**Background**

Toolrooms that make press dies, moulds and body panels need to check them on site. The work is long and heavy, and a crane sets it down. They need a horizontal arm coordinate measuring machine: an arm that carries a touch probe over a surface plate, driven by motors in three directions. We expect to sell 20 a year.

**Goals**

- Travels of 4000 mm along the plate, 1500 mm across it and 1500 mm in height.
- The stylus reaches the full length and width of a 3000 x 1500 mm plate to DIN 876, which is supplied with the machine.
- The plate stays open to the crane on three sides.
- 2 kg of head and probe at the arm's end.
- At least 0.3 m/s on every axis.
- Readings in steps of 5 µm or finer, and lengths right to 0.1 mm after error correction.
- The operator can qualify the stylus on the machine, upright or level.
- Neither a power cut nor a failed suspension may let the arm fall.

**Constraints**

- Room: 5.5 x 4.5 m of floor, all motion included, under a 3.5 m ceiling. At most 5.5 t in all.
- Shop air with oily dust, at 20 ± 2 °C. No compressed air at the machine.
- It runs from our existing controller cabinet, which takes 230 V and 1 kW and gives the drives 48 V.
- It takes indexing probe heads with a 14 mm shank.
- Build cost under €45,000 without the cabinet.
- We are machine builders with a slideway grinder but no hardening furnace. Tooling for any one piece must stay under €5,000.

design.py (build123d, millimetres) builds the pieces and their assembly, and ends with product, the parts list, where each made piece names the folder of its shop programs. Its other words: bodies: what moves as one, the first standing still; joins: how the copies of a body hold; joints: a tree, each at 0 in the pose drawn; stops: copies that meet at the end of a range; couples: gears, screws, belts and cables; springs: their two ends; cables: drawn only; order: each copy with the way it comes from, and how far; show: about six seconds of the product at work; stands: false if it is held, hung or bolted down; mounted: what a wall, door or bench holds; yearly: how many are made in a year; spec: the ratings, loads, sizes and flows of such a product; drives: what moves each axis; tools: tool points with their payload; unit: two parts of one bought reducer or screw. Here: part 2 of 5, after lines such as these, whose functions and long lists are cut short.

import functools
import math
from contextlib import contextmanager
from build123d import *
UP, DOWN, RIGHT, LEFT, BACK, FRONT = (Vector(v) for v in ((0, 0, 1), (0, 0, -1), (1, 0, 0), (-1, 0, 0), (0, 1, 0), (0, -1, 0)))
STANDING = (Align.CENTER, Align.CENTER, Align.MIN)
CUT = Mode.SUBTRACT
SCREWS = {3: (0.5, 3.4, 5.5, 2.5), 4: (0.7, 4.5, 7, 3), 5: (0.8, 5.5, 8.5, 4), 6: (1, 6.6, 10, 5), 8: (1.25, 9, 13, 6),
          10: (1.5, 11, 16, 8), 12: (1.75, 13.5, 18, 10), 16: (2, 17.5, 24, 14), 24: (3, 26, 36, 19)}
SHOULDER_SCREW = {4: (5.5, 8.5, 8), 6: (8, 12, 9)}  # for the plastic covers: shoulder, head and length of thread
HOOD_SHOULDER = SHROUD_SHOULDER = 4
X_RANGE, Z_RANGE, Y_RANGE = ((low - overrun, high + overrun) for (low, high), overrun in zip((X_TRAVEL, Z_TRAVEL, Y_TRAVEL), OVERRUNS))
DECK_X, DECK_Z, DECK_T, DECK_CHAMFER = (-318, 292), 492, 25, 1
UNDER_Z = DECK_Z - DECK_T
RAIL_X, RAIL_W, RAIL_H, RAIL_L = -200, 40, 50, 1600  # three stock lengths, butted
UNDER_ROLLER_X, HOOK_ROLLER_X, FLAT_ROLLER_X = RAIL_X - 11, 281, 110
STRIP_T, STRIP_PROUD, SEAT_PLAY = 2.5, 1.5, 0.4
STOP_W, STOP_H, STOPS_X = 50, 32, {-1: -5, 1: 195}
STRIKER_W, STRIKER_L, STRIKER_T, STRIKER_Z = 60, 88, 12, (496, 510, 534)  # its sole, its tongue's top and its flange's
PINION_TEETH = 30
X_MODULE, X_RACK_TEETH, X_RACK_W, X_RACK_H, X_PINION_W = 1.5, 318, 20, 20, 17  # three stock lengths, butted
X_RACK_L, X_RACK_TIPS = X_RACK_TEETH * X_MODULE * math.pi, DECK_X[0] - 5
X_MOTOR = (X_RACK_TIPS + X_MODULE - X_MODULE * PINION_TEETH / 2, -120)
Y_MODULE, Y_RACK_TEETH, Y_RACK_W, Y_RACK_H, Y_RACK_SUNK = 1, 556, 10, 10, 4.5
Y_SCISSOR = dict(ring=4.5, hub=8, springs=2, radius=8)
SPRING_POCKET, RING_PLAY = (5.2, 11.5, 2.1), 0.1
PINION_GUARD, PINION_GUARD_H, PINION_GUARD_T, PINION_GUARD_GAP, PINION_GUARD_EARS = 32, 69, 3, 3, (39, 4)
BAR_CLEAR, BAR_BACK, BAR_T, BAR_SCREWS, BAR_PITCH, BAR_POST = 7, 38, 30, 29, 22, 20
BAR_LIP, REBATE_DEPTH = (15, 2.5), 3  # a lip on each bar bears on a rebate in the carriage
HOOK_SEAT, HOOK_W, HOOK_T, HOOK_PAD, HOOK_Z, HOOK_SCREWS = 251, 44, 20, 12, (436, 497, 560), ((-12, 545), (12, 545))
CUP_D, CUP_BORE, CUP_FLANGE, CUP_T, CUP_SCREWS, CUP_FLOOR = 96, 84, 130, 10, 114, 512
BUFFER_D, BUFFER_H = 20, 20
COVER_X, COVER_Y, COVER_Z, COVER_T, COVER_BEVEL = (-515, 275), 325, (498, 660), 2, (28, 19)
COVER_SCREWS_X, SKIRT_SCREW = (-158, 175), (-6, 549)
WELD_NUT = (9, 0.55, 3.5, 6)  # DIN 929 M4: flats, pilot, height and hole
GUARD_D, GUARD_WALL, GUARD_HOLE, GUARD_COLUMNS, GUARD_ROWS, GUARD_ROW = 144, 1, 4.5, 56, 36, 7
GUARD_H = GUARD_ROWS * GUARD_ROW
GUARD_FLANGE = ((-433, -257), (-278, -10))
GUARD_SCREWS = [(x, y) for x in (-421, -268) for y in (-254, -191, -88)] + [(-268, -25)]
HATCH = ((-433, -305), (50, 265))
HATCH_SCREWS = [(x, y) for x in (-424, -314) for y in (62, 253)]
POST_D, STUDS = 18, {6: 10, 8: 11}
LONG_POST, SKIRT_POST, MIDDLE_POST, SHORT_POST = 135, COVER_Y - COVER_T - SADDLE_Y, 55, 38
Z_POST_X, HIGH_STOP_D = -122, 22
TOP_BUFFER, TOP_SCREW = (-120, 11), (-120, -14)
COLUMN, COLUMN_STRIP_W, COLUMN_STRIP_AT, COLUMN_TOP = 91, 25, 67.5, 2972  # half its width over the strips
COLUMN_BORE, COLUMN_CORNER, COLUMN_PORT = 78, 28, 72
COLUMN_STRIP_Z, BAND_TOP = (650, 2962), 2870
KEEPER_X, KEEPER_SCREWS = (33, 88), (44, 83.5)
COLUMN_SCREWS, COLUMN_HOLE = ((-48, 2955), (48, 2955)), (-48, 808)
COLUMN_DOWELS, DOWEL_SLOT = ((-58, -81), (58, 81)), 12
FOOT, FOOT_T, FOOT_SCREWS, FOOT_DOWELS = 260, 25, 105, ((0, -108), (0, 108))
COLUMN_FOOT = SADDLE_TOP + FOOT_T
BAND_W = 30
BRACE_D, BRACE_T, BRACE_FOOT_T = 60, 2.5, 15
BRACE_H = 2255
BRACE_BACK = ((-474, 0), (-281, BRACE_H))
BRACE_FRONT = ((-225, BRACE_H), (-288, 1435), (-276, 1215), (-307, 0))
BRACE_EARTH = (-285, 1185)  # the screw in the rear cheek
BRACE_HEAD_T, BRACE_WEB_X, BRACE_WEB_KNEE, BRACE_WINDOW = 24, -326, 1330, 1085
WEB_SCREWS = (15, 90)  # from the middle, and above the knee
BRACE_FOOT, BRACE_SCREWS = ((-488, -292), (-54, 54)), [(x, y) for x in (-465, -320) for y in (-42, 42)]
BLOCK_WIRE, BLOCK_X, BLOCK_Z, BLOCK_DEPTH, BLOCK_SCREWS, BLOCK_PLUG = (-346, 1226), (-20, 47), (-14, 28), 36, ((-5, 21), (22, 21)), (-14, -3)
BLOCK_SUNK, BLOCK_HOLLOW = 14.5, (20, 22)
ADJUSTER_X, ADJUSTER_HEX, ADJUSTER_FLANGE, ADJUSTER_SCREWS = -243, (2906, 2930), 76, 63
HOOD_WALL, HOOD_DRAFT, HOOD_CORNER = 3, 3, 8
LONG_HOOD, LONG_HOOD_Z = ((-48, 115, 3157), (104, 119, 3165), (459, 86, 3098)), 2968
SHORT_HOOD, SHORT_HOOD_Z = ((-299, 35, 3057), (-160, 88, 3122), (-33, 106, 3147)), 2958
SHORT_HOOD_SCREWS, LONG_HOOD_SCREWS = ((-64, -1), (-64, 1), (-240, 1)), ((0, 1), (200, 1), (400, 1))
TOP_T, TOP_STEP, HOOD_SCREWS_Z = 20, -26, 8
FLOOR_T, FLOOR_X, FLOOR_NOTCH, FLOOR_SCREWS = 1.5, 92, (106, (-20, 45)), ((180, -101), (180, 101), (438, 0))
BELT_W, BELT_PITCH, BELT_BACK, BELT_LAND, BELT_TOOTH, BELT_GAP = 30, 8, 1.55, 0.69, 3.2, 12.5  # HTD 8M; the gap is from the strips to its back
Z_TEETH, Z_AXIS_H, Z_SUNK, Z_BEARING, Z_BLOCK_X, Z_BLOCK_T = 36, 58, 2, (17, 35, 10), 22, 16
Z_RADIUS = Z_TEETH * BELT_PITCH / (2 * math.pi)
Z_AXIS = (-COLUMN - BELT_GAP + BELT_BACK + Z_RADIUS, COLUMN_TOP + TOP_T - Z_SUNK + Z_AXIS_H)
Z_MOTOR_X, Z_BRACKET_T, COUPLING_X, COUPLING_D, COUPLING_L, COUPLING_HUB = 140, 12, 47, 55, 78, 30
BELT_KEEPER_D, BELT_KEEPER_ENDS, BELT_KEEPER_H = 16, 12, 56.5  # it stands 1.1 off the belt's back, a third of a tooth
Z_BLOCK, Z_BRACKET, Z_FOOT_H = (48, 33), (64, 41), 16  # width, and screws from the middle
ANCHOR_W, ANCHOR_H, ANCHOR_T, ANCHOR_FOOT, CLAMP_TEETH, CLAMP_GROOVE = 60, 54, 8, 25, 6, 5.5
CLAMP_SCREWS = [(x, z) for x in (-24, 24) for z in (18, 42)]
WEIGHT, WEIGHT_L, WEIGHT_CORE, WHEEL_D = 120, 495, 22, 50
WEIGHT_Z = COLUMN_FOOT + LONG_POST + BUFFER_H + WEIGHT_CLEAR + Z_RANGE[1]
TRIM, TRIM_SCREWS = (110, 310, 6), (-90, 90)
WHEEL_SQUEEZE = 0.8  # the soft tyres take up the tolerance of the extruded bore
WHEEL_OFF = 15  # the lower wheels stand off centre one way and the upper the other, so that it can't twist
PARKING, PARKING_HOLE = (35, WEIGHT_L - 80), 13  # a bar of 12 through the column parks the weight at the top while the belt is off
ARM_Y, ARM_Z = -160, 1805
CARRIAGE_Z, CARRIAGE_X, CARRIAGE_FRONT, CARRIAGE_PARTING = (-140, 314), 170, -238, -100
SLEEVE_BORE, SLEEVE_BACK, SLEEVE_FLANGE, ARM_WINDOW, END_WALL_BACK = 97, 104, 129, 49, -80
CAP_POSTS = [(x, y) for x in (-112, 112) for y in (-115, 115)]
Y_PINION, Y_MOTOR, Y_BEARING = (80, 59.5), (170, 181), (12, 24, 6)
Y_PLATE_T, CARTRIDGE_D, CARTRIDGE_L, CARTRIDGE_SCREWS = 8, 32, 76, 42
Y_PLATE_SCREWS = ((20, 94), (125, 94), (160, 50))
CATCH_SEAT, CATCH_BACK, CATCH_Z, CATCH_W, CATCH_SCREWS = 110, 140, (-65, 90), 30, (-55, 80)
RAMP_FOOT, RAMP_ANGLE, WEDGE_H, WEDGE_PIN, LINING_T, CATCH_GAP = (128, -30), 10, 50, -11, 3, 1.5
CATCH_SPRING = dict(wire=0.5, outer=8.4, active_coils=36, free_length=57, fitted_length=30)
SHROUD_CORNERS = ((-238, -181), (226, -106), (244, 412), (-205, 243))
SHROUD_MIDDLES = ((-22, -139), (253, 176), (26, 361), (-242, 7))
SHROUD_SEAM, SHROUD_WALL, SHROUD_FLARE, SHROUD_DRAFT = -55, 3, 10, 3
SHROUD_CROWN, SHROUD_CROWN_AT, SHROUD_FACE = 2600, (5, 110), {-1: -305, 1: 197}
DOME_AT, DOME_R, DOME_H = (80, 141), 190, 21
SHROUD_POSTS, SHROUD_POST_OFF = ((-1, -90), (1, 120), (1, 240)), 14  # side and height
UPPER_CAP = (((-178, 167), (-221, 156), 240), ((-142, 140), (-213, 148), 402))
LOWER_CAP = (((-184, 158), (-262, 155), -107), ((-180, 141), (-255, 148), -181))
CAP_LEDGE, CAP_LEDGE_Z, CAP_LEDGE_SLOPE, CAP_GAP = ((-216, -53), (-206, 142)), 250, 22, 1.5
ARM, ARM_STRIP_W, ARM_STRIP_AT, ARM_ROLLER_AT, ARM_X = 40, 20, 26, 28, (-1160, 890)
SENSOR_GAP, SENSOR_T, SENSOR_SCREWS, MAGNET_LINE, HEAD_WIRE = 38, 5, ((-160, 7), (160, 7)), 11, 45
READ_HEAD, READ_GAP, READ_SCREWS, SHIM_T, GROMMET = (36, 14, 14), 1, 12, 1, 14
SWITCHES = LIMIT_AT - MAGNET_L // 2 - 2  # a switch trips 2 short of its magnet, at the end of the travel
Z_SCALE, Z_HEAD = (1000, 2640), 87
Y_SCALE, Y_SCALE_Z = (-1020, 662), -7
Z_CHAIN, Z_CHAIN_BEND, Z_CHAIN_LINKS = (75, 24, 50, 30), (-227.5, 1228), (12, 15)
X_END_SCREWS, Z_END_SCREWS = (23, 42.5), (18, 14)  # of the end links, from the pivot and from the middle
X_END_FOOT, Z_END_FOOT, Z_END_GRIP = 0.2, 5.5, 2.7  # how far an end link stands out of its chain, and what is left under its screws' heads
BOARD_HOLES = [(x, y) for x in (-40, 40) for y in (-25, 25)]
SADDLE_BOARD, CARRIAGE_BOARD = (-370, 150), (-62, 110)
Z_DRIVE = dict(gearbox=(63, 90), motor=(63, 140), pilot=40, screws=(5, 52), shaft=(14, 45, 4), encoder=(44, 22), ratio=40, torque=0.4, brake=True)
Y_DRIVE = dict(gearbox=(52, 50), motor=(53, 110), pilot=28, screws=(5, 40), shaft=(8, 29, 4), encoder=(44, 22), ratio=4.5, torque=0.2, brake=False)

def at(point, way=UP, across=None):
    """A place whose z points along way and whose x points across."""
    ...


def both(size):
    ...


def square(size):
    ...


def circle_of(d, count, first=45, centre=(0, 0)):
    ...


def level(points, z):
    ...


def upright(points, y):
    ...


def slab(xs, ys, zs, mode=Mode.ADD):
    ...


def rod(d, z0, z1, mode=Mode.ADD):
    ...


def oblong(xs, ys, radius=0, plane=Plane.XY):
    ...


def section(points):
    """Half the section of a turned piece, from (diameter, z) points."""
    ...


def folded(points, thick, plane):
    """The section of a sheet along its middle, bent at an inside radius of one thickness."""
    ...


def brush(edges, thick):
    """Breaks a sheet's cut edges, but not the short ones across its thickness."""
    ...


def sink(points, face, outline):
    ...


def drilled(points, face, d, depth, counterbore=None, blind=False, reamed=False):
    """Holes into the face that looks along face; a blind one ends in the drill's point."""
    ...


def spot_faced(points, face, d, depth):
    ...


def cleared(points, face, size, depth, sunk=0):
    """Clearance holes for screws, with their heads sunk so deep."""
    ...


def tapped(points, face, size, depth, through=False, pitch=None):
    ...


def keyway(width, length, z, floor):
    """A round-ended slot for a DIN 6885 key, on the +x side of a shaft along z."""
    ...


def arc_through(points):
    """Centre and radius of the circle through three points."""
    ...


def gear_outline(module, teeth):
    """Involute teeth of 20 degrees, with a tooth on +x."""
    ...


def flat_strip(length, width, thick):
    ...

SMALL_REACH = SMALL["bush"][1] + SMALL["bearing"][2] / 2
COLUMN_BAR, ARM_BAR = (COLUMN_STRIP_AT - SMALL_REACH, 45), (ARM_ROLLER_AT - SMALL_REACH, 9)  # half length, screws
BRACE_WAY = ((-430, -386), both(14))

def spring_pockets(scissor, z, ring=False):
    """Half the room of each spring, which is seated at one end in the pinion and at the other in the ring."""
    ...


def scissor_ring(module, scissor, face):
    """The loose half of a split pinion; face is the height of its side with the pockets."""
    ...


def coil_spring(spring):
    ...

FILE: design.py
def make_pinion_guard():
    """Hangs under the motor cup, z = 0, and closes round the X pinion and the rack's teeth."""
    half, t, gap, (ears, ear_t) = PINION_GUARD, PINION_GUARD_T, PINION_GUARD_GAP, PINION_GUARD_EARS
    edge, rack = DECK_X[0] - X_MOTOR[0], UNDER_Z - CUP_FLOOR + CUP_T
    with BuildPart() as guard:
        extrude(oblong((-half, 2 * half), both(half), 5 + t), -PINION_GUARD_H)
        extrude(oblong(both(8), both(ears + 6), 4), -ear_t)
        extrude(oblong((t - half, 2 * half), both(half - t), 5), t - PINION_GUARD_H, mode=CUT)
        slab((edge - gap, 2 * half), both(half), (-PINION_GUARD_H, 0), CUT)
        slab((X_RACK_TIPS - X_MOTOR[0] - gap, edge), both(half), (rack - X_RACK_W - gap, rack + gap), CUT)
        cleared([(0, y, 0) for y in both(ears)], UP, 4, ear_t)
    return guard.part


COVER_NUTS = {-1: GUARD_SCREWS, 1: HATCH_SCREWS}


def saddle_cover(side, brushed):
    """The front or rear half; its top is z = 0."""
    (x0, x1), low, t = COVER_X, COVER_Z[0] - COVER_Z[1], COVER_T
    run, drop = COVER_BEVEL
    across = [(x0 + t / 2, low), (x0 + t / 2, -drop - 0.5), (x0 + run + 0.3, -t / 2), (x1 - t / 2, -t / 2), (x1 - t / 2, low)]
    end, fold, seam = side * COVER_Y, side * (COVER_Y - 2 * t), side * 0.25
    with BuildPart() as cover:
        extrude(folded(across, t, Plane.XZ.offset(-seam)), abs(fold - seam), dir=BACK * side)
        for xs, top in (((x0, x0 + t), -drop - 3), ((x1 - t, x1), -2 * t - 1)):
            slab(xs, (fold, end - side * (t + 0.6)), (low, top))
        extrude(folded([(fold - side, -t / 2), (end - side * t / 2, -t / 2), (end - side * t / 2, -10)], t, Plane.YZ.offset(x0 + run + 3)), x1 - x0 - run - 3 - 2.5 * t, dir=RIGHT)
        with BuildSketch(Plane.XZ.offset(-end)):
            Polygon((x0, low), (x1, low), (x1, -2 * t), (x0 + run - 6, -2 * t), (x0, -drop), align=None)
            with Locations((SKIRT_SCREW[0], SKIRT_SCREW[1] - COVER_Z[1])):
                Circle(3.5, mode=CUT)
            for x, width, height in ((RAIL_X, 120, 3), (FLAT_ROLLER_X, 60, 3), (STOPS_X[side], STRIKER_W + 6, STRIKER_Z[1] + 1 - COVER_Z[0])):
                with Locations((x, low)):
                    Rectangle(width, 2 * height, mode=CUT)
        extrude(amount=t, dir=FRONT * side)
        with BuildSketch():
            RectangleRounded(2 * COLUMN + 6, 2 * COLUMN + 6, 3)
            with Locations((Z_POST_X, 0)):
                Circle(POST_D / 2 + 2)
            with Locations(*[(x, 0) for x in COVER_SCREWS_X]):
                Circle(3.3)
            add(oblong((BRACE_BACK[0][0], BRACE_FRONT[-1][0] + 9), both(BRACE_D / 2 + 1.5), 2))
            if side < 0:
                with Locations(X_MOTOR):
                    Circle(GUARD_D / 2 - 4)
            else:
                add(oblong((HATCH[0][0] + 18, HATCH[0][1] - 18), (HATCH[1][0] + 25, HATCH[1][1] - 25), 10))
        extrude(amount=-t, mode=CUT)
        slab((x1 - t, x1), both(HOOK_W / 2 + 4), (low, HOOK_Z[1] + HOOK_T + 4 - COVER_Z[1]), CUT)  # the hook's way
        if brushed:
            edges, openings = cover.edges(), cover.edges().filter_by_position(Axis.Z, -t, 0).filter_by_position(Axis.X, x0 + run + 5, x1 - 3 * t)
            corners = edges.filter_by(lambda edge: edge.geom_type == GeomType.LINE and abs(edge.center().Y) > abs(fold) + 1 and drop < edge.length < -low and edge.center().Z < -2 * t)
            brush(dict.fromkeys([*edges.filter_by_position(Axis.Z, low, low + 30), *edges.filter_by_position(Axis.Y, -0.3, 0.3), *corners,
                                 *openings.filter_by_position(Axis.Y, *both(COVER_Y - 10))]), t)
        drilled(level(COVER_NUTS[side], 0), UP, WELD_NUT[3], t)
    return cover.part


def make_front_cover(brushed=True):
    return saddle_cover(-1, brushed)


def make_rear_cover(brushed=True):
    return saddle_cover(1, brushed)


def make_hatch():
    with BuildPart() as hatch:
        extrude(oblong(*HATCH, 6), COVER_T)
        cleared(level(HATCH_SCREWS, COVER_T), UP, 4, COVER_T)
    return hatch.part


def make_guard_flange():
    with BuildPart() as flange:
        extrude(oblong(*GUARD_FLANGE, 6), COVER_T)
        extrude(oblong((BRACE_BACK[0][0], BRACE_FRONT[-1][0] + 26), both(BRACE_D / 2 + 1.5), 2), COVER_T, mode=CUT)
        drilled([(*X_MOTOR, COVER_T)], UP, GUARD_D - 8, COVER_T)
        cleared(level(GUARD_SCREWS, COVER_T), UP, 4, COVER_T)
    return flange.part


GUARD_HOLES = [(column + (1 - row) / 2, (row + 0.5) * GUARD_ROW) for row in (0, 1) for column in range(1, GUARD_COLUMNS - 1)]


def make_guard():
    """Perforated sheet, rolled, with its seam on +x: one band of two rows, repeated."""
    with BuildPart() as band:
        rod(GUARD_D, 0, 2 * GUARD_ROW)
        rod(GUARD_D - 2 * GUARD_WALL, 0, 2 * GUARD_ROW, CUT)
        with Locations(*[Rot(0, 0, 360 * column / GUARD_COLUMNS) * Pos(GUARD_D / 2, 0, z) * Rot(0, 90, 0) for column, z in GUARD_HOLES]):
            Cylinder(GUARD_HOLE / 2, 6, mode=CUT)
    walls, rims = (band.faces().filter_by(GeomType.PLANE, reverse=flip) for flip in (True, False))
    bottom, top = rims.sort_by(Axis.Z)
    stack = [face.moved(Pos(0, 0, z)) for z in range(0, GUARD_H, 2 * GUARD_ROW) for face in walls]
    return Part([Solid(Shell([bottom, *stack, top.moved(Pos(0, 0, GUARD_H - 2 * GUARD_ROW))]))])


def make_guard_lid():
    with BuildPart() as lid:
        rod(GUARD_D, 0, COVER_T)
    return lid.part


# ---------------------------------------------------------------- column, brace and hood

def profile(half, strips, width, bore, corner, stock):
    """An extruded square tube with two grooves a side and filled corners for the screws."""
    face, groove = half - STRIP_PROUD, STRIP_T - STRIP_PROUD - stock
    with BuildSketch() as shape:
        Rectangle(2 * face, 2 * face)
        chamfer(shape.vertices(), min(face - strips - width / 2 - 1.3, 3))
        with PolarLocations(face, 4):
            with GridLocations(1, 2 * strips, 1, 2):
                Rectangle(2 * groove, width + SEAT_PLAY, mode=CUT)
        Polygon(*[Vector(bore, side * (bore - corner)).rotate(Axis.Z, turn) for turn in range(0, 360, 90) for side in (-1, 1)], align=None, mode=CUT)
    return shape.sketch


def column_profile(stock=0):
    return profile(COLUMN, COLUMN_STRIP_AT, COLUMN_STRIP_W, COLUMN_BORE, COLUMN_CORNER, stock)


COLUMN_L, ARM_L = COLUMN_TOP - COLUMN_FOOT, ARM_X[1] - ARM_X[0]
COLUMN_STRIP_L = COLUMN_STRIP_Z[1] - COLUMN_STRIP_Z[0]
UPPER_STOP = (-BAR_PITCH / 2, COLUMN - STRIP_PROUD, ARM_Z + Z_RANGE[1] + CARRIAGE_Z[1] + BAR_T + MIDDLE_POST + BUFFER_H + HIGH_STOP_D / 2)
BAND_SEAT_TOP = BAND_TOP + 9 - COLUMN_FOOT
KEEPER_H = COLUMN_TOP - COLUMN_STRIP_Z[1]


def make_column():
    with BuildPart() as column:
        extrude(column_profile(), COLUMN_L, dir=UP)
        tapped(level(square(COLUMN_PORT), 0), DOWN, 12, 32)
        tapped(level(square(COLUMN_PORT), COLUMN_L), UP, 12, 32)
        drilled(level(COLUMN_DOWELS, 0), DOWN, 6, 13, blind=True, reamed=True)  # for ISO 2338 dowels
        extrude(oblong(both((BAND_W + SEAT_PLAY) / 2), (-20, BAND_SEAT_TOP), 8, Plane.XZ.offset(STRIP_T - COLUMN)), STRIP_T, dir=BACK, mode=CUT)
        face = COLUMN - STRIP_PROUD
        tapped([(side * x, -face, COLUMN_L - KEEPER_H / 2) for side in (-1, 1) for x in KEEPER_SCREWS], FRONT, 3, 8)
        tapped([(x, -face, z - COLUMN_FOOT) for x, z in COLUMN_SCREWS], FRONT, 6, face - COLUMN_BORE + 1.5, through=True)
        drilled([(COLUMN_HOLE[0], -face, COLUMN_HOLE[1] - COLUMN_FOOT)], FRONT, 4, face - COLUMN_BORE + 0.5)
        tapped([Vector(UPPER_STOP) + DOWN * COLUMN_FOOT], BACK, 8, face - COLUMN_BORE, through=True)
        drilled([(PARKING[0], face, WEIGHT_Z - Z_RANGE[0] + PARKING[1] - COLUMN_FOOT)], BACK, PARKING_HOLE, face - COLUMN_BORE)
    return column.part


def make_column_strip():
    return flat_strip(COLUMN_STRIP_L, COLUMN_STRIP_W, STRIP_T)


def make_column_band():
    return flat_strip(BAND_TOP - COLUMN_STRIP_Z[0], BAND_W, STRIP_T)


def make_strip_keeper():
    """Closes the upper end of a front strip's groove."""
    with BuildPart() as keeper:
        extrude(oblong(KEEPER_X, both(KEEPER_H / 2), 1), STRIP_PROUD)
        cleared([(x, 0, STRIP_PROUD) for x in KEEPER_SCREWS], UP, 3, STRIP_PROUD)
    return keeper.part


def make_foot_plate():
    with BuildPart() as foot:
        extrude(oblong(both(FOOT / 2), both(FOOT / 2), 10), FOOT_T)
        cleared(level(square(COLUMN_PORT), 0), DOWN, 12, FOOT_T, sunk=13)
        cleared(level(square(FOOT_SCREWS), FOOT_T), UP, 16, FOOT_T, sunk=8)
        drilled(level(FOOT_DOWELS[:1], FOOT_T), UP, 10, FOOT_T, reamed=True)  # for an ISO 2338 dowel
        with BuildSketch():  # the second dowel only stops it turning
            with Locations(FOOT_DOWELS[1]):
                SlotOverall(13, 10.03, rotation=90)
        extrude(amount=FOOT_T, mode=CUT)
        drilled(level(COLUMN_DOWELS[:1], FOOT_T), UP, 6.03, 13, blind=True, reamed=True)  # the column's dowels have a hole and a slot too
        with BuildSketch(Plane.XY.offset(FOOT_T)):
            with Locations(COLUMN_DOWELS[1]):
                SlotOverall(9, 6.03, rotation=math.degrees(math.atan2(*COLUMN_DOWELS[1][::-1])))
        extrude(amount=-DOWEL_SLOT, mode=CUT)
        tapped([(0, 0, FOOT_T)], UP, 6, 12)
        tapped([(Z_POST_X, 0, FOOT_T)], UP, 8, 14)
    return foot.part


BRACE_INSIDE = BRACE_D / 2 - BRACE_T
BRACE_WIRE, WINDOW = (-370, 12), (38, 50, 8)
BLOCK_SEAT = Vector(BLOCK_WIRE[0], -BRACE_D / 2, BLOCK_WIRE[1])


def brace_half(side, brushed):
    """A tapered cheek with half of the back folded on."""
    foot, head = (Vector(x, 0, z) for x, z in BRACE_BACK)
    along, t = (head - foot).normalized(), BRACE_T
    inward = BACK.cross(along)
    fold = RIGHT * (2 * t / along.Z)
    with BuildPart() as half:
        with BuildSketch(Plane.XZ.offset(-side * BRACE_D / 2)):
            Polygon(*[(p.X, p.Z) for p in (foot + fold, head + fold)], *BRACE_FRONT, align=None)
            if side > 0:
                with Locations(BRACE_WIRE):
                    Circle(GROMMET / 2, mode=CUT)
                with Locations(BRACE_EARTH):
                    Circle(SCREWS[5][1] / 2, mode=CUT)
            else:
                with Locations(BLOCK_WIRE):
                    Circle(GROMMET / 2, mode=CUT)
        extrude(amount=t, dir=FRONT * side)
        if brushed:
            brush([edge for edge in half.edges() if edge.length > BRACE_D and any(edge.distance_to((x, side * BRACE_D / 2, z)) <= t for x, z in BRACE_FRONT[1:3])], t)
        edge = side * (BRACE_D - t) / 2
        start = Plane(foot + fold, x_dir=inward, z_dir=along)
        extrude(folded([(-1.5 * t, 0), (-1.5 * t, edge), (0.01, edge)], t, start), (head - foot).length, dir=along)
        if side < 0:
            tapped([BLOCK_SEAT + p for p in upright(BLOCK_SCREWS, 0)], FRONT, 3, t, through=True)
    return half.part


def make_front_cheek(brushed=True):
    return brace_half(-1, brushed)


def make_rear_cheek(brushed=True):
    return brace_half(1, brushed)


WEB_KNEE, WEB_TOP = Vector(BRACE_FRONT[1][0] - 1.5, 0, BRACE_FRONT[1][1]), Vector(BRACE_FRONT[0][0] - 2.5, 0, BRACE_H - BRACE_HEAD_T - 0.1)
WEB_RISE = (WEB_TOP - WEB_KNEE).normalized()
WEB_OUT = BACK.cross(WEB_RISE)
WEB_HOLES = [WEB_KNEE + WEB_RISE * WEB_SCREWS[1] + WEB_OUT * BRACE_T / 2 + BACK * y for y in both(WEB_SCREWS[0])]


def make_brace_web():
    """Closes the box, and is the floor of the trough in which the chain lies."""
    x = BRACE_WEB_X - BRACE_T / 2
    with BuildPart() as web:
        extrude(folded([(x, 0), (x, BRACE_WEB_KNEE), (WEB_KNEE.X, WEB_KNEE.Z), (WEB_TOP.X, WEB_TOP.Z)], BRACE_T, Plane.XZ), BRACE_INSIDE, both=True)
        extrude(oblong(both(WINDOW[0] / 2), [BRACE_WINDOW + z for z in both(WINDOW[1] / 2)], WINDOW[2], Plane.YZ.offset(x)), BRACE_T, both=True, mode=CUT)
        tapped(WEB_HOLES, WEB_OUT, 4, BRACE_T, through=True)
    return web.part


def make_brace_foot():
    with BuildPart() as foot:
        extrude(oblong(*BRACE_FOOT, 8), BRACE_FOOT_T)
        extrude(oblong(*BRACE_WAY, 12), BRACE_FOOT_T, mode=CUT)
        cleared(level(BRACE_SCREWS, BRACE_FOOT_T), UP, 10, BRACE_FOOT_T)
    return foot.part


def make_brace_head():
    with BuildPart() as head:
        extrude(oblong((BRACE_BACK[1][0] + BRACE_T + 0.1, BRACE_FRONT[0][0]), both(BRACE_INSIDE), 3), BRACE_HEAD_T)
        tapped([(ADJUSTER_X, 0, BRACE_HEAD_T)], UP, 24, BRACE_HEAD_T, through=True, pitch=2)
    return head.part


def make_red_block():
    """Holds the socket of the probe's lead; its back, y = 0, is hollow for the grommet and the wires."""
    hollow, deep = BLOCK_HOLLOW
    with BuildPart() as block:
        extrude(oblong(BLOCK_X, BLOCK_Z, 3, Plane.XZ), BLOCK_DEPTH)
        spot_faced(upright(BLOCK_SCREWS, -BLOCK_DEPTH), FRONT, 7, BLOCK_SUNK)
        cleared(upright(BLOCK_SCREWS, 0), BACK, 3, BLOCK_DEPTH - BLOCK_SUNK)
        spot_faced([(0, 0, 0)], BACK, hollow, deep)
        tapped([(BLOCK_X[0], *BLOCK_PLUG)], LEFT, 8, -BLOCK_X[0] - hollow / 4, through=True, pitch=1)  # M8 x 1, for a panel socket
    return block.part


CHAIN_SHOE = (60, 44, Z_CHAIN_BEND[0] - Z_CHAIN[0] - Z_CHAIN[1] / 2 - Z_END_FOOT - BRACE_WEB_X)


def make_chain_shoe():
    with BuildPart() as shoe:
        Box(*CHAIN_SHOE, align=STANDING)
        tapped([(Z_END_SCREWS[0], y, CHAIN_SHOE[2]) for y in both(Z_END_SCREWS[1])], UP, 4, CHAIN_SHOE[2], through=True)
    return shoe.part


ADJUSTER_ENDS, ADJUSTER_FLATS, ADJUSTER_BORE, FLANGE_H = (-42, 62), 36, 16, 38


def make_adjuster():
    """A hollow differential screw: M24 x 2 below the hexagon, M24 x 1.5 above."""
    (low, high), hexagon = ADJUSTER_ENDS, ADJUSTER_HEX[1] - ADJUSTER_HEX[0]
    with BuildPart() as adjuster:
        revolve(section([(0, low), (21, low), (24, low + 1.5), (24, -4), (21, -4), (21, hexagon + 4), (24, hexagon + 4), (24, high - 1.5), (21, high), (0, high)]), Axis.Z)
        with BuildSketch():
            RegularPolygon(ADJUSTER_FLATS / 2, 6, major_radius=False)
        extrude(amount=hexagon)
        rod(ADJUSTER_BORE, low, high, CUT)
    return adjuster.part


def make_adjuster_flange():
    with BuildPart() as flange:
        revolve(section([(24, 0), (ADJUSTER_FLANGE, 0), (ADJUSTER_FLANGE, -10), (50, -10), (50, 8 - FLANGE_H), (40, -FLANGE_H), (24, -FLANGE_H)]), Axis.Z)
        tapped(level(circle_of(ADJUSTER_SCREWS, 3, 0), 0), UP, 6, 10, through=True)
    return flange.part


def hood_plan(rows, inset, z, past=0, corner=HOOD_CORNER):
    """The outline of a hood, so far inside its rim; past draws its right end on."""
    centre, radius = arc_through([(x, w) for x, w, _ in rows])
    xs = rows[0][0] + inset, rows[1][0], rows[2][0] - inset + past
    side = [(x, centre.Y + math.sqrt((radius - inset) ** 2 - (x - centre.X) ** 2)) for x in xs]
    with BuildSketch(Plane.XY.offset(z)) as plan:
        with BuildLine():
            ThreePointArc(*side)
            ThreePointArc(*[(x, -w) for x, w in side])
            for x, w in side[::2]:
                Line((x, w), (x, -w))
        make_face()
        fillet(plan.vertices(), corner)
    return plan.sketch


def hood_body(rows, rim, wall, past=0, below=0):
    """A hood's outside, or with wall its inside; z = 0 is the column's top."""
    lean, z = math.tan(math.radians(HOOD_DRAFT)), rim - COLUMN_TOP
    centre, radius = arc_through([(x, top - COLUMN_TOP) for x, _, top in rows])
    with BuildPart() as body:
        loft([hood_plan(rows, wall + lean * h, z + h, past, HOOD_CORNER - wall) for h in (-below, 220)], ruled=True)
        with Locations((centre.X, 0, centre.Y)):
            Cylinder(radius - wall, 400, rotation=(90, 0, 0), mode=Mode.INTERSECT)
        fillet(body.faces().sort_by(Axis.Z)[-1].edges(), HOOD_CORNER - 0.5 - wall)
    return body.part


def plate_inset(rim):
    return HOOD_WALL + 0.05 + (COLUMN_TOP + TOP_T - rim) * math.tan(math.radians(HOOD_DRAFT))


def hood_seat(rows, rim, x, side):
    """Where a screw's shoulder stands on the top plate's edge, and the way out."""
    centre, radius = arc_through([(x, w) for x, w, _ in rows])
    out = Vector(x - centre.X, side * math.sqrt(radius ** 2 - (x - centre.X) ** 2), 0).normalized()
    return Vector(centre.X, side * centre.Y, HOOD_SCREWS_Z) + out * (radius - plate_inset(rim)), out


SHORT_HOOD_SEATS = [hood_seat(SHORT_HOOD, SHORT_HOOD_Z, *screw) for screw in SHORT_HOOD_SCREWS]
LONG_HOOD_SEATS = [hood_seat(LONG_HOOD, LONG_HOOD_Z, *screw) for screw in LONG_HOOD_SCREWS]
HOOD_PAST, HOOD_OPENING = 28, 20


def make_short_hood():
    with BuildPart() as hood:
        add(hood_body(SHORT_HOOD, SHORT_HOOD_Z, 0, HOOD_PAST))
        add(hood_body(SHORT_HOOD, SHORT_HOOD_Z, HOOD_WALL, HOOD_PAST, 1), mode=CUT)
        split(bisect_by=Plane.YZ.offset(SHORT_HOOD[2][0]), keep=Keep.BOTTOM)
        for point, out in SHORT_HOOD_SEATS:
            drilled([point + out * (HOOD_SHOULDER + 1)], out, SHOULDER_SCREW[4][0] + 0.5, HOOD_SHOULDER + 2)
    return hood.part


def hood_opening():
    """The long hood's end is cut away where the short one enters it."""
    _, half, top = SHORT_HOOD[2]
    low, high = SHORT_HOOD_Z - COLUMN_TOP - 20, top - COLUMN_TOP + 0.5
    wide = lambda z: half + 0.5 - (z + COLUMN_TOP - SHORT_HOOD_Z) * math.tan(math.radians(HOOD_DRAFT))
    with BuildSketch(Plane.YZ.offset(LONG_HOOD[0][0])) as opening:
        Polygon((-wide(low), low), (wide(low), low), (wide(high), high), (-wide(high), high), align=None)
        fillet(opening.vertices(), 6)
    return opening.sketch

def make_long_hood():
    with BuildPart() as hood:
        add(hood_body(LONG_HOOD, LONG_HOOD_Z, 0))
        add(hood_body(LONG_HOOD, LONG_HOOD_Z, HOOD_WALL, below=1), mode=CUT)
        extrude(hood_opening(), HOOD_OPENING, dir=RIGHT, mode=CUT)
        for point, out in LONG_HOOD_SEATS:
            drilled([point + out * (HOOD_SHOULDER + 1)], out, SHOULDER_SCREW[4][0] + 0.5, HOOD_SHOULDER + 2)
    return hood.part


Z_SCREWS = [(side * (Z_BLOCK_X + Z_BLOCK_T / 2), Z_AXIS[0] + y) for side in (-1, 1) for y in both(Z_BLOCK[1])]
Z_BRACKET_SCREWS = [(Z_MOTOR_X - Z_BRACKET_T / 2, Z_AXIS[0] + y) for y in both(Z_BRACKET[1])]
Z_TOE = 7  # from a foot's screw to its end
Z_POCKETS = [((x - thick / 2 - 0.03, x + thick / 2 + 0.03), [Z_AXIS[0] + y for y in both(screws + Z_TOE + 0.03)])
             for x, thick, screws in (*[(x, Z_BLOCK_T, Z_BLOCK[1]) for x, _ in Z_SCREWS[::2]], (Z_BRACKET_SCREWS[0][0], Z_BRACKET_T, Z_BRACKET[1]))]


def make_top_plate():
    with BuildPart() as plate:
        with BuildSketch() as shape:
            add(hood_plan(LONG_HOOD, plate_inset(LONG_HOOD_Z), 0))
            add(oblong((-500, TOP_STEP), both(200)), mode=CUT)
            add(hood_plan(SHORT_HOOD, plate_inset(SHORT_HOOD_Z), 0, HOOD_PAST))
            fillet(shape.vertices().filter_by_position(Axis.X, TOP_STEP - 0.1, TOP_STEP + 0.1).sort_by(Axis.Y)[1:3], 5.5)
            add(oblong(both(BELT_W / 2 + 5), (-200, 4), 9), mode=CUT)  # the belt's way
            add(oblong(both(ANCHOR_W / 2 + 6), (-12, 45), 9), mode=CUT)  # the weight's belt anchor is unscrewed and lifted out here
            add(oblong((165, 420), both(70), 20), mode=CUT)
        extrude(amount=TOP_T, dir=UP)
        cleared(level(square(COLUMN_PORT), TOP_T), UP, 12, TOP_T)
        cleared(level(circle_of(ADJUSTER_SCREWS, 3, 0, (ADJUSTER_X, 0)), TOP_T), UP, 6, TOP_T)
        drilled([(ADJUSTER_X, 0, TOP_T)], UP, 22, TOP_T)
        for xs, ys in Z_POCKETS:  # they keep the three pedestals in line
            slab(xs, ys, (TOP_T - Z_SUNK, TOP_T), CUT)
            spot_faced([(x, y, TOP_T) for x in xs for y in ys], UP, 6, Z_SUNK)
        tapped(level(Z_SCREWS + Z_BRACKET_SCREWS, TOP_T - Z_SUNK), UP, 6, TOP_T - Z_SUNK, through=True)
        tapped(level([TOP_BUFFER, TOP_SCREW], 0), DOWN, 6, 14)
        tapped(level(FLOOR_SCREWS, 0), DOWN, 4, 10)
        for point, out in SHORT_HOOD_SEATS + LONG_HOOD_SEATS:
            tapped([point], out, 4, 11)
    return plate.part


def make_hood_floor():
    with BuildPart() as floor:
        extrude(hood_plan(LONG_HOOD, HOOD_WALL + 1, 0) & oblong((FLOOR_X, 500), both(200)), FLOOR_T, dir=UP)
        extrude(oblong((0, FLOOR_NOTCH[0]), FLOOR_NOTCH[1], 2), FLOOR_T, mode=CUT)
        cleared(level(FLOOR_SCREWS, FLOOR_T), UP, 4, FLOOR_T)
    return floor.part


def pedestal(width, screws, thick, lug=0):
    """Stands on two feet, with its axis along z and its soles at -y; lug is the height of an eye above the axis."""
    toe, sole, eye = screws + Z_TOE, -Z_AXIS_H, BELT_KEEPER_D / 2
    with BuildSketch() as shape:
        Circle(width / 2)
        add(oblong(both(width / 2), (sole, 0)))
        add(oblong(both(toe), (sole, sole + Z_FOOT_H)))
        fillet([v for v in shape.vertices() if abs(abs(v.X) - width / 2) + abs(v.Y - sole - Z_FOOT_H) < 0.01], 3.5)
        if lug:
            with Locations((0, lug / 2)):
                SlotCenterToCenter(lug, 2 * eye, rotation=90)
            fillet([v for v in shape.vertices() if abs(abs(v.X) - eye) < 0.01 and 0 < v.Y < width / 2], 8)
    extrude(shape.sketch, thick)
    cleared([(x, sole + Z_FOOT_H, thick / 2) for x in both(screws)], BACK, 6, Z_FOOT_H)


Z_SEAT = Z_BEARING[2] + 0.15  # leaves the shaft its end play


def make_bearing_block():
    seat = Z_BEARING[1]
    with BuildPart() as block:
        pedestal(*Z_BLOCK, Z_BLOCK_T, BELT_KEEPER_H)
        cleared([(0, BELT_KEEPER_H, 0)], DOWN, 6, Z_BLOCK_T)
        sink([(0, 0, 0)], DOWN, [(0, 0), (seat + 1, 0), (seat, 0.5), (seat, Z_SEAT), (seat - 5, Z_SEAT), (seat - 5, Z_BLOCK_T), (0, Z_BLOCK_T)])
    return block.part


def make_belt_keeper():
    """Lies across the pulley's top, so that a slack belt can't leave its teeth; its ends clear the flanges."""
    end, middle = Z_BLOCK_X, BELT_W / 2
    half = [(BELT_KEEPER_D, middle - 0.5), (BELT_KEEPER_ENDS, middle + 0.5), (BELT_KEEPER_ENDS, end), (0, end)]
    with BuildPart() as keeper:
        revolve(section([(d, -z) for d, z in half[::-1]] + half), Axis.Z)
        for side in (-1, 1):
            tapped([(0, 0, side * end)], UP * side, 6, 16)
    return keeper.part


def make_motor_bracket():
    size, circle = Z_DRIVE["screws"]
    pilot = Z_DRIVE["pilot"] + 0.03
    with BuildPart() as bracket:
        pedestal(*Z_BRACKET, Z_BRACKET_T)
        sink([(0, 0, 0)], DOWN, [(0, 0), (pilot + 1, 0), (pilot, 0.5), (pilot, Z_BRACKET_T), (0, Z_BRACKET_T)])
        cleared(level(circle_of(circle, 4), 0), DOWN, size, Z_BRACKET_T, sunk=5.5)
    return bracket.part


Z_SHAFT_D, Z_SHAFT_END = 20, COUPLING_X + COUPLING_HUB
SMALL_KEY, LONG_KEY, LARGE_KEY = (5, 16), (5, 25), (6, 25)
Z_KEYS = (COUPLING_X + COUPLING_HUB / 2, COUPLING_X + COUPLING_L - COUPLING_HUB / 2)


def make_pulley_shaft():
    journal, _, width = Z_BEARING
    end, stub = Z_BLOCK_X + width + 1, Z_DRIVE["shaft"][0] - 0.01
    with BuildPart() as shaft:
        revolve(section([(0, -end), (journal - 1, -end), (journal, 0.5 - end), (journal, -Z_BLOCK_X), (Z_SHAFT_D - 1, -Z_BLOCK_X), (Z_SHAFT_D - 0.01, 0.5 - Z_BLOCK_X),
                         (Z_SHAFT_D - 0.01, Z_BLOCK_X - 0.5), (Z_SHAFT_D - 1, Z_BLOCK_X), (journal, Z_BLOCK_X), (journal, end - 0.5), (journal - 1, end), (stub, end),
                         (stub, Z_SHAFT_END - 0.5), (stub - 1, Z_SHAFT_END), (0, Z_SHAFT_END)]), Axis.Z)
        keyway(*LARGE_KEY, 0, Z_SHAFT_D / 2 - 3.5)
        keyway(*LONG_KEY, Z_KEYS[0], Z_DRIVE["shaft"][0] / 2 - 3)
    return shaft.part


ANCHOR_SCREWS = BAR_SCREWS - BELT_GAP
CLAMP_FACE, CLAMP_CHANNEL = -BELT_BACK - BELT_LAND, 36
CLAMP_Z = (ANCHOR_H - CLAMP_TEETH * BELT_PITCH, ANCHOR_H)
BELT_TEETH_Z = [CLAMP_Z[0] + (k + 0.5) * BELT_PITCH for k in range(CLAMP_TEETH)]


def make_belt_anchor():
    """The belt's back lies on y = 0."""
    with BuildPart() as anchor:
        slab(both(ANCHOR_W / 2), (0, ANCHOR_T), (0, ANCHOR_H))
        slab(both(ANCHOR_W / 2), (0, ANCHOR_FOOT), (0, ANCHOR_T))
        cleared([(x, ANCHOR_SCREWS, ANCHOR_T) for x in both(BAR_PITCH / 2)], UP, 6, ANCHOR_T)
        cleared(upright(CLAMP_SCREWS, ANCHOR_T), BACK, 5, ANCHOR_T)
    return anchor.part


def make_belt_clamp():
    """Its two lands are screwed hard against the anchor, so that the belt's creep can't loosen it."""
    with BuildPart() as clamp:
        slab(both(ANCHOR_W / 2), (CLAMP_FACE - ANCHOR_T, 0), CLAMP_Z)
        slab(both(CLAMP_CHANNEL / 2), (CLAMP_FACE, 0), CLAMP_Z, CUT)
        with BuildSketch(Plane.XZ.offset(-CLAMP_FACE)):  # grooves for HTD 8M teeth
            with Locations(*[(0, z) for z in BELT_TEETH_Z]):
                SlotCenterToCenter(BELT_W, CLAMP_GROOVE)
        extrude(amount=BELT_TOOTH + 0.3, dir=FRONT, mode=CUT)
        tapped(upright(CLAMP_SCREWS, 0), BACK, 5, ANCHOR_T - CLAMP_FACE, through=True)
    return clamp.part


WHEEL_AT = (COLUMN_BORE + WHEEL_SQUEEZE - WHEEL_D / 2, WHEEL_OFF - SMALL_REACH, WHEEL_D / 2 + 1)
WHEEL_POCKET = 2 * WHEEL_AT[2] + 1
WEIGHT_BELT = Z_AXIS[0] + Z_RADIUS + BELT_BACK
WHEEL_PLACES = [Rot(0, 0, turn) * at((WHEEL_AT[0], hand * WHEEL_AT[1], z), BACK * hand, UP)
                for hand, z in ((1, WHEEL_AT[2]), (-1, WEIGHT_L - WHEEL_AT[2])) for turn in range(0, 360, 90)]


def make_counterweight():
    with BuildPart() as weight:
        Box(WEIGHT, WEIGHT, WEIGHT_L, align=STANDING)
        for z, way in ((0, UP), (WEIGHT_L, DOWN)):
            with BuildSketch(Plane.XY.offset(z)):
                with PolarLocations(0, 4):
                    with Locations((WEIGHT_CORE + 40, way.Z * (WHEEL_AT[1] + 40))):
                        RectangleRounded(80, 80, 10.5)
            extrude(amount=WHEEL_POCKET, dir=way, mode=CUT)
        for place in WHEEL_PLACES:
            tapped([place.position], Plane(place).z_dir, 6, 15.5)
        tapped([(x, WEIGHT_BELT + ANCHOR_SCREWS, WEIGHT_L) for x in both(BAR_PITCH / 2)], UP, 6, 14)
        tapped([(0, WEIGHT / 2, WEIGHT_L / 2 + z) for z in TRIM_SCREWS], BACK, 6, 14)
        drilled(upright([PARKING], WEIGHT / 2), BACK, PARKING_HOLE, 40, blind=True)
    return weight.part


def make_trim_plate():
    with BuildPart() as plate:
        extrude(oblong(both(TRIM[0] / 2), both(TRIM[1] / 2), 5), TRIM[2])
        cleared([(0, y, TRIM[2]) for y in TRIM_SCREWS], UP, 6, TRIM[2])
    return plate.part


# ---------------------------------------------------------------- carriage

SHROUD_LEAN = math.tan(math.radians(SHROUD_DRAFT))


def shroud_seat(side, z):
    """Where a post ends, on the shrouds' left or right wall."""
    k = 1 if side > 0 else 3
    centre, radius = arc_through([SHROUD_CORNERS[k], SHROUD_MIDDLES[k], SHROUD_CORNERS[(k + 1) % 4]])
    radius += SHROUD_FLARE - SHROUD_LEAN * SHROUD_POST_OFF
    slope = math.hypot(SHROUD_LEAN, (z - centre.Y) / radius)
    return round(centre.X + side * (math.sqrt((radius - SHROUD_WALL) ** 2 - (z - centre.Y) ** 2) - slope * (POST_D - 1) / 2), 2)


SHROUD_SEATS = {half: [(side, SHROUD_SEAM + half * SHROUD_POST_OFF, z, shroud_seat(side, z)) for side, z in SHROUD_POSTS] for half in (-1, 1)}
COLUMN_BARS = [at((0, 0, z), way, RIGHT.rotate(Axis.Z, turn)) * Pos(0, COLUMN, 0) for z, way in zip(CARRIAGE_Z, (DOWN, UP)) for turn in range(0, 360, 90)]
ARM_BARS = [at((side * CARRIAGE_X, ARM_Y, 0), RIGHT * side, (BACK * side).rotate(Axis.X, turn)) * Pos(0, ARM, 0) for side in (-1, 1) for turn in range(0, 360, 90)]
Y_SENSORS = at((0, ARM_Y - ARM, Y_SCALE_Z), FRONT, RIGHT)
Z_SENSORS = at((0, COLUMN, Z_HEAD), BACK, UP)
CARRIAGE_BOARD_AT = at((CARRIAGE_BOARD[0], SLEEVE_BACK, CARRIAGE_BOARD[1]), BACK, UP)
CHAIN_BLOCK = (Z_CHAIN_BEND[0] + Z_CHAIN[0] + Z_CHAIN[1] / 2 + Z_END_FOOT, -SLEEVE_FLANGE)
CHAIN_BLOCK_SCREWS = [(y, CARRIAGE_Z[0] + 10) for y in both(33)]
CARRIAGE_STOCK = 2
CATCH_PAD = ((-22, 24), (CATCH_Z[0] - 4, CATCH_Z[1] + 2))
CATCH_WINDOW = (both(CATCH_W / 2 + 2), (RAMP_FOOT[1] - 14, RAMP_FOOT[1] + WEDGE_H + 16))


def lump(xs, zs, *ends):
    """A block of the carriage casting that tapers from the parting to each end."""
    for y in ends:
        extrude(oblong(xs, zs, 6, Plane.XZ.offset(-CARRIAGE_PARTING)), CARRIAGE_PARTING - y, taper=1)


@functools.cache
def carriage_pattern():
    """As cast, with the sleeve still solid: a sleeve with two flanges, and a channel across its front."""
    low, high = CARRIAGE_Z[0] - CARRIAGE_STOCK - 4, CARRIAGE_Z[1] + CARRIAGE_STOCK + 4
    wing, front = CARRIAGE_X + CARRIAGE_STOCK + 2.5, CARRIAGE_FRONT - CARRIAGE_STOCK
    with BuildPart() as pocket:
        extrude(oblong(both(148.5), both(88.5), 12, Plane.XZ.offset(-front)), front - ARM_Y - ARM_WINDOW - 1, taper=1)
        fillet(pocket.edges().group_by(Axis.Y)[-1], 5)
    with BuildPart() as casting:
        lump(both(SLEEVE_BACK + 4), (low + 10, high - 10), SLEEVE_BACK, ARM_Y + ARM_WINDOW + 1)
        for zs in ((low, low + 30), (high - 30, high)):
            lump(both(SLEEVE_FLANGE + 6), zs, SLEEVE_FLANGE - 1, -SLEEVE_FLANGE)
            fillet(casting.edges(Select.NEW), 3)
        lump(both(wing), both(102.5), front)
        for side in (-1, 1):
            lump((side * 146, side * wing), both(102.5), END_WALL_BACK)
        for side, z in SHROUD_POSTS:
            lump((side * 100, shroud_seat(side, z) - side * (LONG_POST - 4)), (z - 16, z + 16), SHROUD_SEAM + 30)
        lump((SLEEVE_BORE - 4, CATCH_SEAT + 4), CATCH_PAD[1], CATCH_PAD[0][1])
        with Locations(*[at((x, SLEEVE_BACK - 2, Z_HEAD + z), BACK) for z, x in SENSOR_SCREWS]):
            Cone(11, 9.5, COLUMN + SENSOR_GAP + CARRIAGE_STOCK - SLEEVE_BACK + 2, align=STANDING)
        fillet(casting.edges(Select.NEW), 3)
        add(pocket.part, mode=CUT)
        roots = [(0, SLEEVE_BACK, low + 26), (0, SLEEVE_BACK, high - 26), *[(0, ARM_Y + ARM_WINDOW + 1, z) for z in both(102)], *[(x, CARRIAGE_PARTING, 0) for x in both(SLEEVE_BACK + 4)]]
        fillet([casting.edges().sort_by_distance(root)[0] for root in roots], 2.5)
    return casting.part


def sleeve_core(past):
    with BuildPart() as core:
        extrude(oblong(both(SLEEVE_BORE), both(SLEEVE_BORE), 8, Plane.XY.offset(CARRIAGE_Z[0] - past)), CARRIAGE_Z[1] - CARRIAGE_Z[0] + 2 * past)
    return core.part


HEAD_WINDOW = (both(12), (Z_HEAD - 28, Z_HEAD + 62))


def make_carriage():
    back = COLUMN + SENSOR_GAP
    with BuildPart() as carriage:
        add(carriage_pattern())
        add(sleeve_core(20), mode=CUT)
        slab(both(CARRIAGE_X), (CARRIAGE_FRONT, back), CARRIAGE_Z, Mode.INTERSECT)
        slab((-SLEEVE_FLANGE - 10, -SLEEVE_FLANGE), both(140), (CARRIAGE_Z[0], CARRIAGE_Z[0] + 26), CUT)
        for side in (-1, 1):
            extrude(oblong((ARM_Y - ARM_WINDOW, ARM_Y + ARM_WINDOW), both(ARM_WINDOW), 10.5, Plane.YZ.offset(side * CARRIAGE_X)), -side * 30, mode=CUT)
            extrude(oblong([ARM_Y + y for y in both(ARM + BAR_LIP[0])], both(ARM + BAR_LIP[0]), 10, Plane.YZ.offset(side * CARRIAGE_X)), -side * REBATE_DEPTH, mode=CUT)
            extrude(oblong(*[both(COLUMN + BAR_LIP[0])] * 2, 8, Plane.XY.offset(CARRIAGE_Z[side > 0])), -side * REBATE_DEPTH, mode=CUT)
        slab((CATCH_SEAT, CATCH_BACK), (CATCH_PAD[0][0], CATCH_PAD[0][1] + 1), CATCH_PAD[1], CUT)
        extrude(oblong(*CATCH_WINDOW, 5.5, Plane.YZ.offset(CATCH_SEAT)), SLEEVE_BORE - CATCH_SEAT, mode=CUT)
        tapped([(CATCH_SEAT, 0, z) for z in CATCH_SCREWS], RIGHT, 8, CATCH_SEAT - SLEEVE_BORE, through=True)
        extrude(oblong(*HEAD_WINDOW, 8, Plane.XZ.offset(-SLEEVE_BACK)), 10, mode=CUT)
        for bars, (_, screws) in ((COLUMN_BARS, COLUMN_BAR), (ARM_BARS, ARM_BAR)):
            for end in (bars[:4], bars[4:]):
                tapped([(bar * Pos(x, BAR_SCREWS, 0)).position for bar in end for x in both(screws)], Plane(end[0]).z_dir, 6, 13.5)
        tapped(level(CAP_POSTS, CARRIAGE_Z[0]), DOWN, 6, 12)
        for side, y, z, end in SHROUD_SEATS[-1] + SHROUD_SEATS[1]:
            seat = end - side * LONG_POST
            spot_faced([(seat + side * 6, y, z)], RIGHT * side, 20, 6)
            tapped([(seat, y, z)], RIGHT * side, 6, 11.5)
        tapped([(-SLEEVE_FLANGE, y, z) for y, z in CHAIN_BLOCK_SCREWS], LEFT, 5, 12)
        tapped(upright([(x, Y_SCALE_Z + z) for x, z in SENSOR_SCREWS] + list(Y_PLATE_SCREWS), CARRIAGE_FRONT), FRONT, 5, 14)
        tapped([(x, back, Z_HEAD + z) for z, x in SENSOR_SCREWS], BACK, 5, 14)
        drilled([(MAGNET_LINE, SLEEVE_BACK, Z_HEAD + z) for z in both(SWITCHES)], BACK, 11, 8)
        tapped([(CARRIAGE_BOARD_AT * Pos(p)).position for p in BOARD_HOLES], BACK, 3, 8, through=True)
    return carriage.part


def make_chain_block():
    thick = CHAIN_BLOCK[1] - CHAIN_BLOCK[0]
    end = Z_CHAIN_BEND[1] + Z_CHAIN_LINKS[1] * Z_CHAIN[3] + Z_END_SCREWS[0] - ARM_Z - CHAIN_BLOCK_SCREWS[0][1]
    with BuildPart() as block:
        slab(both(40), (-9, end + 10), (0, thick))
        cleared([(y, 0, thick) for y, _ in CHAIN_BLOCK_SCREWS], UP, 5, thick)
        tapped([(x, end, thick) for x in both(Z_END_SCREWS[1])], UP, 4, thick, through=True)
    return block.part


RAMP = Pos(RAMP_FOOT[0], 0, RAMP_FOOT[1]) * Rot(0, -RAMP_ANGLE, 0)
RAMP_SLOPE = math.tan(math.radians(RAMP_ANGLE))
WEDGE_FRONT = COLUMN - STRIP_PROUD + CATCH_GAP + LINING_T
WEDGE_STROKE = CATCH_GAP / math.sin(math.radians(RAMP_ANGLE))


def wedge_front(z):
    """Where the wedge's face lies, from the ramp, at a height along it."""
    return (WEDGE_FRONT - RAMP_FOOT[0]) / math.cos(math.radians(RAMP_ANGLE)) + z * RAMP_SLOPE


def make_catch_housing():
    """A ramp that leans toward the column, over a floor on which the wedge rests."""
    (x, z), (low, high), deep = RAMP_FOOT, CATCH_Z, RAMP_FOOT[0] - CATCH_SEAT
    with BuildPart() as housing:
        with BuildSketch(Plane.XZ) as side:
            Polygon((CATCH_SEAT, low), (CATCH_BACK, low), (CATCH_BACK, high), (CATCH_SEAT, high), (CATCH_SEAT, z + deep / RAMP_SLOPE), (x, z), (CATCH_SEAT, z - deep * RAMP_SLOPE), align=None)
            fillet(side.vertices().sort_by_distance(RAMP_FOOT)[0], 5.5)
        extrude(amount=CATCH_W / 2, both=True)
        cleared([(CATCH_BACK, 0, z) for z in CATCH_SCREWS], RIGHT, 8, CATCH_BACK - CATCH_SEAT)
        drilled([(RAMP * Pos(WEDGE_PIN, 0, 0)).position], Plane(RAMP).z_dir, 6, 14, blind=True, reamed=True)  # for an ISO 2338 pin
    return housing.part


def make_catch_wedge():
    """Its back, x = 0, slides on the ramp."""
    with BuildPart() as wedge:
        with BuildSketch(Plane.XZ) as side:
            Polygon((wedge_front(0), 0), (0, 0), (0, WEDGE_H), (wedge_front(WEDGE_H), WEDGE_H), align=None)
            chamfer(side.vertices().sort_by_distance((0, 0))[0], 5.5)
        extrude(amount=CATCH_W / 2, both=True)
        drilled([(WEDGE_PIN, 0, 0)], DOWN, 6.6, WEDGE_H, (9, CATCH_SPRING["fitted_length"]))
    return wedge.part


def make_catch_spring():
    return coil_spring(CATCH_SPRING)


Y_BELT_WAY = (Vector(Y_MOTOR) - Vector(Y_PINION)).normalized()
Y_BELT_TURN = math.degrees(math.atan2(Y_BELT_WAY.Y, Y_BELT_WAY.X))
Y_MOTOR_SCREWS = circle_of(Y_DRIVE["screws"][1], 4, Y_BELT_TURN + 45, Y_MOTOR)
Y_CARTRIDGE_SCREWS = circle_of(CARTRIDGE_SCREWS, 3, 90, Y_PINION)


def make_drive_plate():
    with BuildPart() as plate:
        with BuildSketch() as shape:
            Polygon((8, 82), (52, 28), (172, 36), (204, 160), (204, 214), (140, 214), (8, 106), align=None)
            fillet(shape.vertices(), 10)
            with Locations(Y_MOTOR):  # slots, to tighten the belt
                SlotOverall(Y_DRIVE["pilot"] + 2.5, Y_DRIVE["pilot"] + 0.5, rotation=Y_BELT_TURN, mode=CUT)
            with Locations(*Y_MOTOR_SCREWS):
                SlotOverall(7.4, 5.4, rotation=Y_BELT_TURN, mode=CUT)
        extrude(amount=Y_PLATE_T)
        drilled([(*Y_PINION, Y_PLATE_T)], UP, CARTRIDGE_D + 0.03, Y_PLATE_T)
        cleared(level(Y_CARTRIDGE_SCREWS, Y_PLATE_T), UP, 4, Y_PLATE_T)
        cleared(level(Y_PLATE_SCREWS, Y_PLATE_T), UP, 5, Y_PLATE_T)
    return plate.part


def make_cartridge():
    """Carries the Y pinion's two bearings; its outer end is z = 0."""
    (_, seat, width), d, end = Y_BEARING, CARTRIDGE_D, -CARTRIDGE_L
    with BuildPart() as cartridge:
        revolve(section([(seat + 0.6, 0), (d - 1, 0), (d, -0.5), (d, -Y_PLATE_T), (d + 18, -Y_PLATE_T), (d + 18, -2 * Y_PLATE_T), (d, -2 * Y_PLATE_T), (d, end + 0.5), (d - 1, end),
                         (seat + 0.6, end), (seat, end + 0.3), (seat, end + width), (seat - 4, end + width), (seat - 4, -width), (seat, -width), (seat, -0.3)]), Axis.Z)
        tapped(level(circle_of(CARTRIDGE_SCREWS, 3, 90), -Y_PLATE_T), UP, 4, Y_PLATE_T, through=True)
    return cartridge.part


Y_PINION_Z, Y_SHAFT_END, Y_SHAFT_FLAT = (-CARTRIDGE_L - 11.5, -CARTRIDGE_L - 3), 21, 5
Y_STUB_END = Y_PINION_Z[0] - Y_SCISSOR["ring"] - RING_PLAY


def make_y_pinion():
    d, hub, (low, high) = Y_BEARING[0], Y_SCISSOR["hub"], Y_PINION_Z
    with BuildPart() as pinion:
        extrude(Plane.XY.offset(low) * gear_outline(Y_MODULE, PINION_TEETH), high - low, dir=UP)
        extrude(spring_pockets(Y_SCISSOR, low), SPRING_POCKET[2], mode=CUT)
        revolve(section([(0, Y_STUB_END), (hub - 0.6, Y_STUB_END), (hub, Y_STUB_END + 0.3), (hub, low), (0, low)]), Axis.Z)
        revolve(section([(0, high), (d + 3, high), (d + 3, -CARTRIDGE_L), (d, -CARTRIDGE_L), (d, Y_SHAFT_END - 0.5), (d - 1, Y_SHAFT_END), (0, Y_SHAFT_END)]), Axis.Z)
        slab((Y_SHAFT_FLAT, d), both(d), (1, Y_SHAFT_END), CUT)
        tapped([(0, 0, Y_STUB_END)], DOWN, 4, 10.5)
    return pinion.part


def make_y_pinion_ring():
    return scissor_ring(Y_MODULE, Y_SCISSOR, Y_SCISSOR["ring"])


def shroud_outline(grow, y):
    with BuildSketch() as face:
        with BuildLine():
            for k in range(4):
                ThreePointArc(SHROUD_CORNERS[k], SHROUD_MIDDLES[k], SHROUD_CORNERS[(k + 1) % 4])
        make_face()
        fillet(face.vertices(), 14)
        offset(amount=grow)
    with BuildSketch(Plane.XZ.offset(-y)) as outline:
        with BuildLine():
            for edge in face.wire().order_edges():
                ThreePointArc(edge @ 0, edge @ 0.5, edge @ 1)
        make_face()
    return outline.sketch


def shroud_body(half, wall, past=0):
    """The front or rear shroud's outside, or with wall its inside, drawn on past the seam."""
    face, (x, z) = SHROUD_FACE[half], SHROUD_CROWN_AT
    with BuildPart() as body:
        loft([shroud_outline(SHROUD_FLARE - wall - SHROUD_LEAN * depth, SHROUD_SEAM + half * depth) for depth in (0.25 - past, 290)], ruled=True)
        with Locations((x, face - half * SHROUD_CROWN, z)):
            Sphere(SHROUD_CROWN - wall, mode=Mode.INTERSECT)
        fillet(body.faces().filter_by(GeomType.SPHERE)[0].edges(), 9 - wall)
        if half < 0:
            with Locations((DOME_AT[0], face - DOME_H + DOME_R, DOME_AT[1])):
                Sphere(DOME_R - wall, arc_size1=55, rotation=(90, 0, 0), align=None)
            fillet([e for e in body.edges().filter_by(GeomType.CIRCLE) if e.is_closed], 40 + wall)
    return body.part


CAP_OPENINGS = {1: ((-176, UPPER_CAP[1][0][1] + 7), [y + CAP_GAP * side for y, side in zip(UPPER_CAP[0][1], (-1, 1))]),
                -1: ([x + side for x, side in zip(LOWER_CAP[0][0], (-1, 1))], [y + 2 * side for y, side in zip(LOWER_CAP[0][1], (-1, 1))])}
LEDGE_SEAT = ((-235, -160), (SHROUD_SEAM - 15, CAP_LEDGE[1][1] + CAP_GAP), UPPER_CAP[0][2] - CAP_GAP)


def arm_slot(side):
    """The front shroud's slot for the arm and its buffer."""
    return oblong((ARM_Y - ARM - 7, SHROUD_SEAM + 20), (-ARM - 7, ARM + 11), 8.5, Plane.YZ.offset(side * 200))


def shroud(half):
    with BuildPart() as shell:
        add(shroud_body(half, 0))
        add(shroud_body(half, SHROUD_WALL, 1), mode=CUT)
        for way, opening in CAP_OPENINGS.items():
            extrude(oblong(*opening, 11, Plane.XY.offset(100)), way * 350, mode=CUT)
        if half > 0:
            slab(*LEDGE_SEAT[:2], (LEDGE_SEAT[2], UPPER_CAP[1][2]), CUT)
        for side in (-1, 1) if half < 0 else ():
            extrude(arm_slot(side), 80, dir=RIGHT * side, mode=CUT)
        for side, y, z, end in SHROUD_SEATS[half]:
            drilled([(end + side * (SHROUD_SHOULDER + 1), y, z)], RIGHT * side, SHOULDER_SCREW[6][0] + 0.5, SHROUD_SHOULDER + 2)
    return shell.part


def make_front_shroud():
    return shroud(-1)


def make_rear_shroud():
    return shroud(1)


def cap_ledge(wall, past):
    """The step at the upper cap's foot, whose top falls outward like the shroud's."""
    (front, rear), rim, inner = CAP_LEDGE, UPPER_CAP[0][2], UPPER_CAP[1][0][0]

    def outline(z):
        with BuildSketch(Plane.XY.offset(z)) as plan:
            Polygon(front, (inner, front[1]), (inner, rear[1]), rear, align=None)
            fillet(plan.vertices(), 12)
            offset(amount=-wall - SHROUD_LEAN * (z - rim))
        return plan.sketch

    with BuildPart() as ledge:
        extrude(outline(rim - past), 60 + past, taper=SHROUD_DRAFT)
        split(bisect_by=Plane(Pos(front[0], 0, CAP_LEDGE_Z) * Rot(0, -CAP_LEDGE_SLOPE, 0)).offset(-wall), keep=Keep.BOTTOM)
        fillet(ledge.faces().filter_by(GeomType.PLANE).sort_by(Axis.Z)[-1].edges(), 7 - wall)
    return ledge.part


def cap_body(rows, wall, past=0):
    (rim_x, rim_y, rim), (end_x, end_y, end) = rows
    way = 1 if end > rim else -1

    def outline(z):
        f = (z - rim) / (end - rim)
        sides = [[a + f * (b - a) + sign * wall * math.hypot(1, (b - a) / (end - rim)) for a, b, sign in zip(p, q, (1, -1))] for p, q in ((rim_x, end_x), (rim_y, end_y))]
        return oblong(*sides, 12 - wall, Plane.XY.offset(z))

    with BuildPart() as body:
        loft([outline(rim - way * past), outline(end - way * wall)], ruled=True)
        fillet(body.faces().sort_by(Axis.Z)[-(way > 0)].edges(), 7 - wall)
        if way > 0:
            add(cap_ledge(wall, past))
    return body.part


UPPER_BARS = (4, 5, 7)
UPPER_POSTS = [(COLUMN_BARS[k] * Pos(BAR_PITCH / 2, BAR_SCREWS, BAR_T)).position for k in UPPER_BARS]
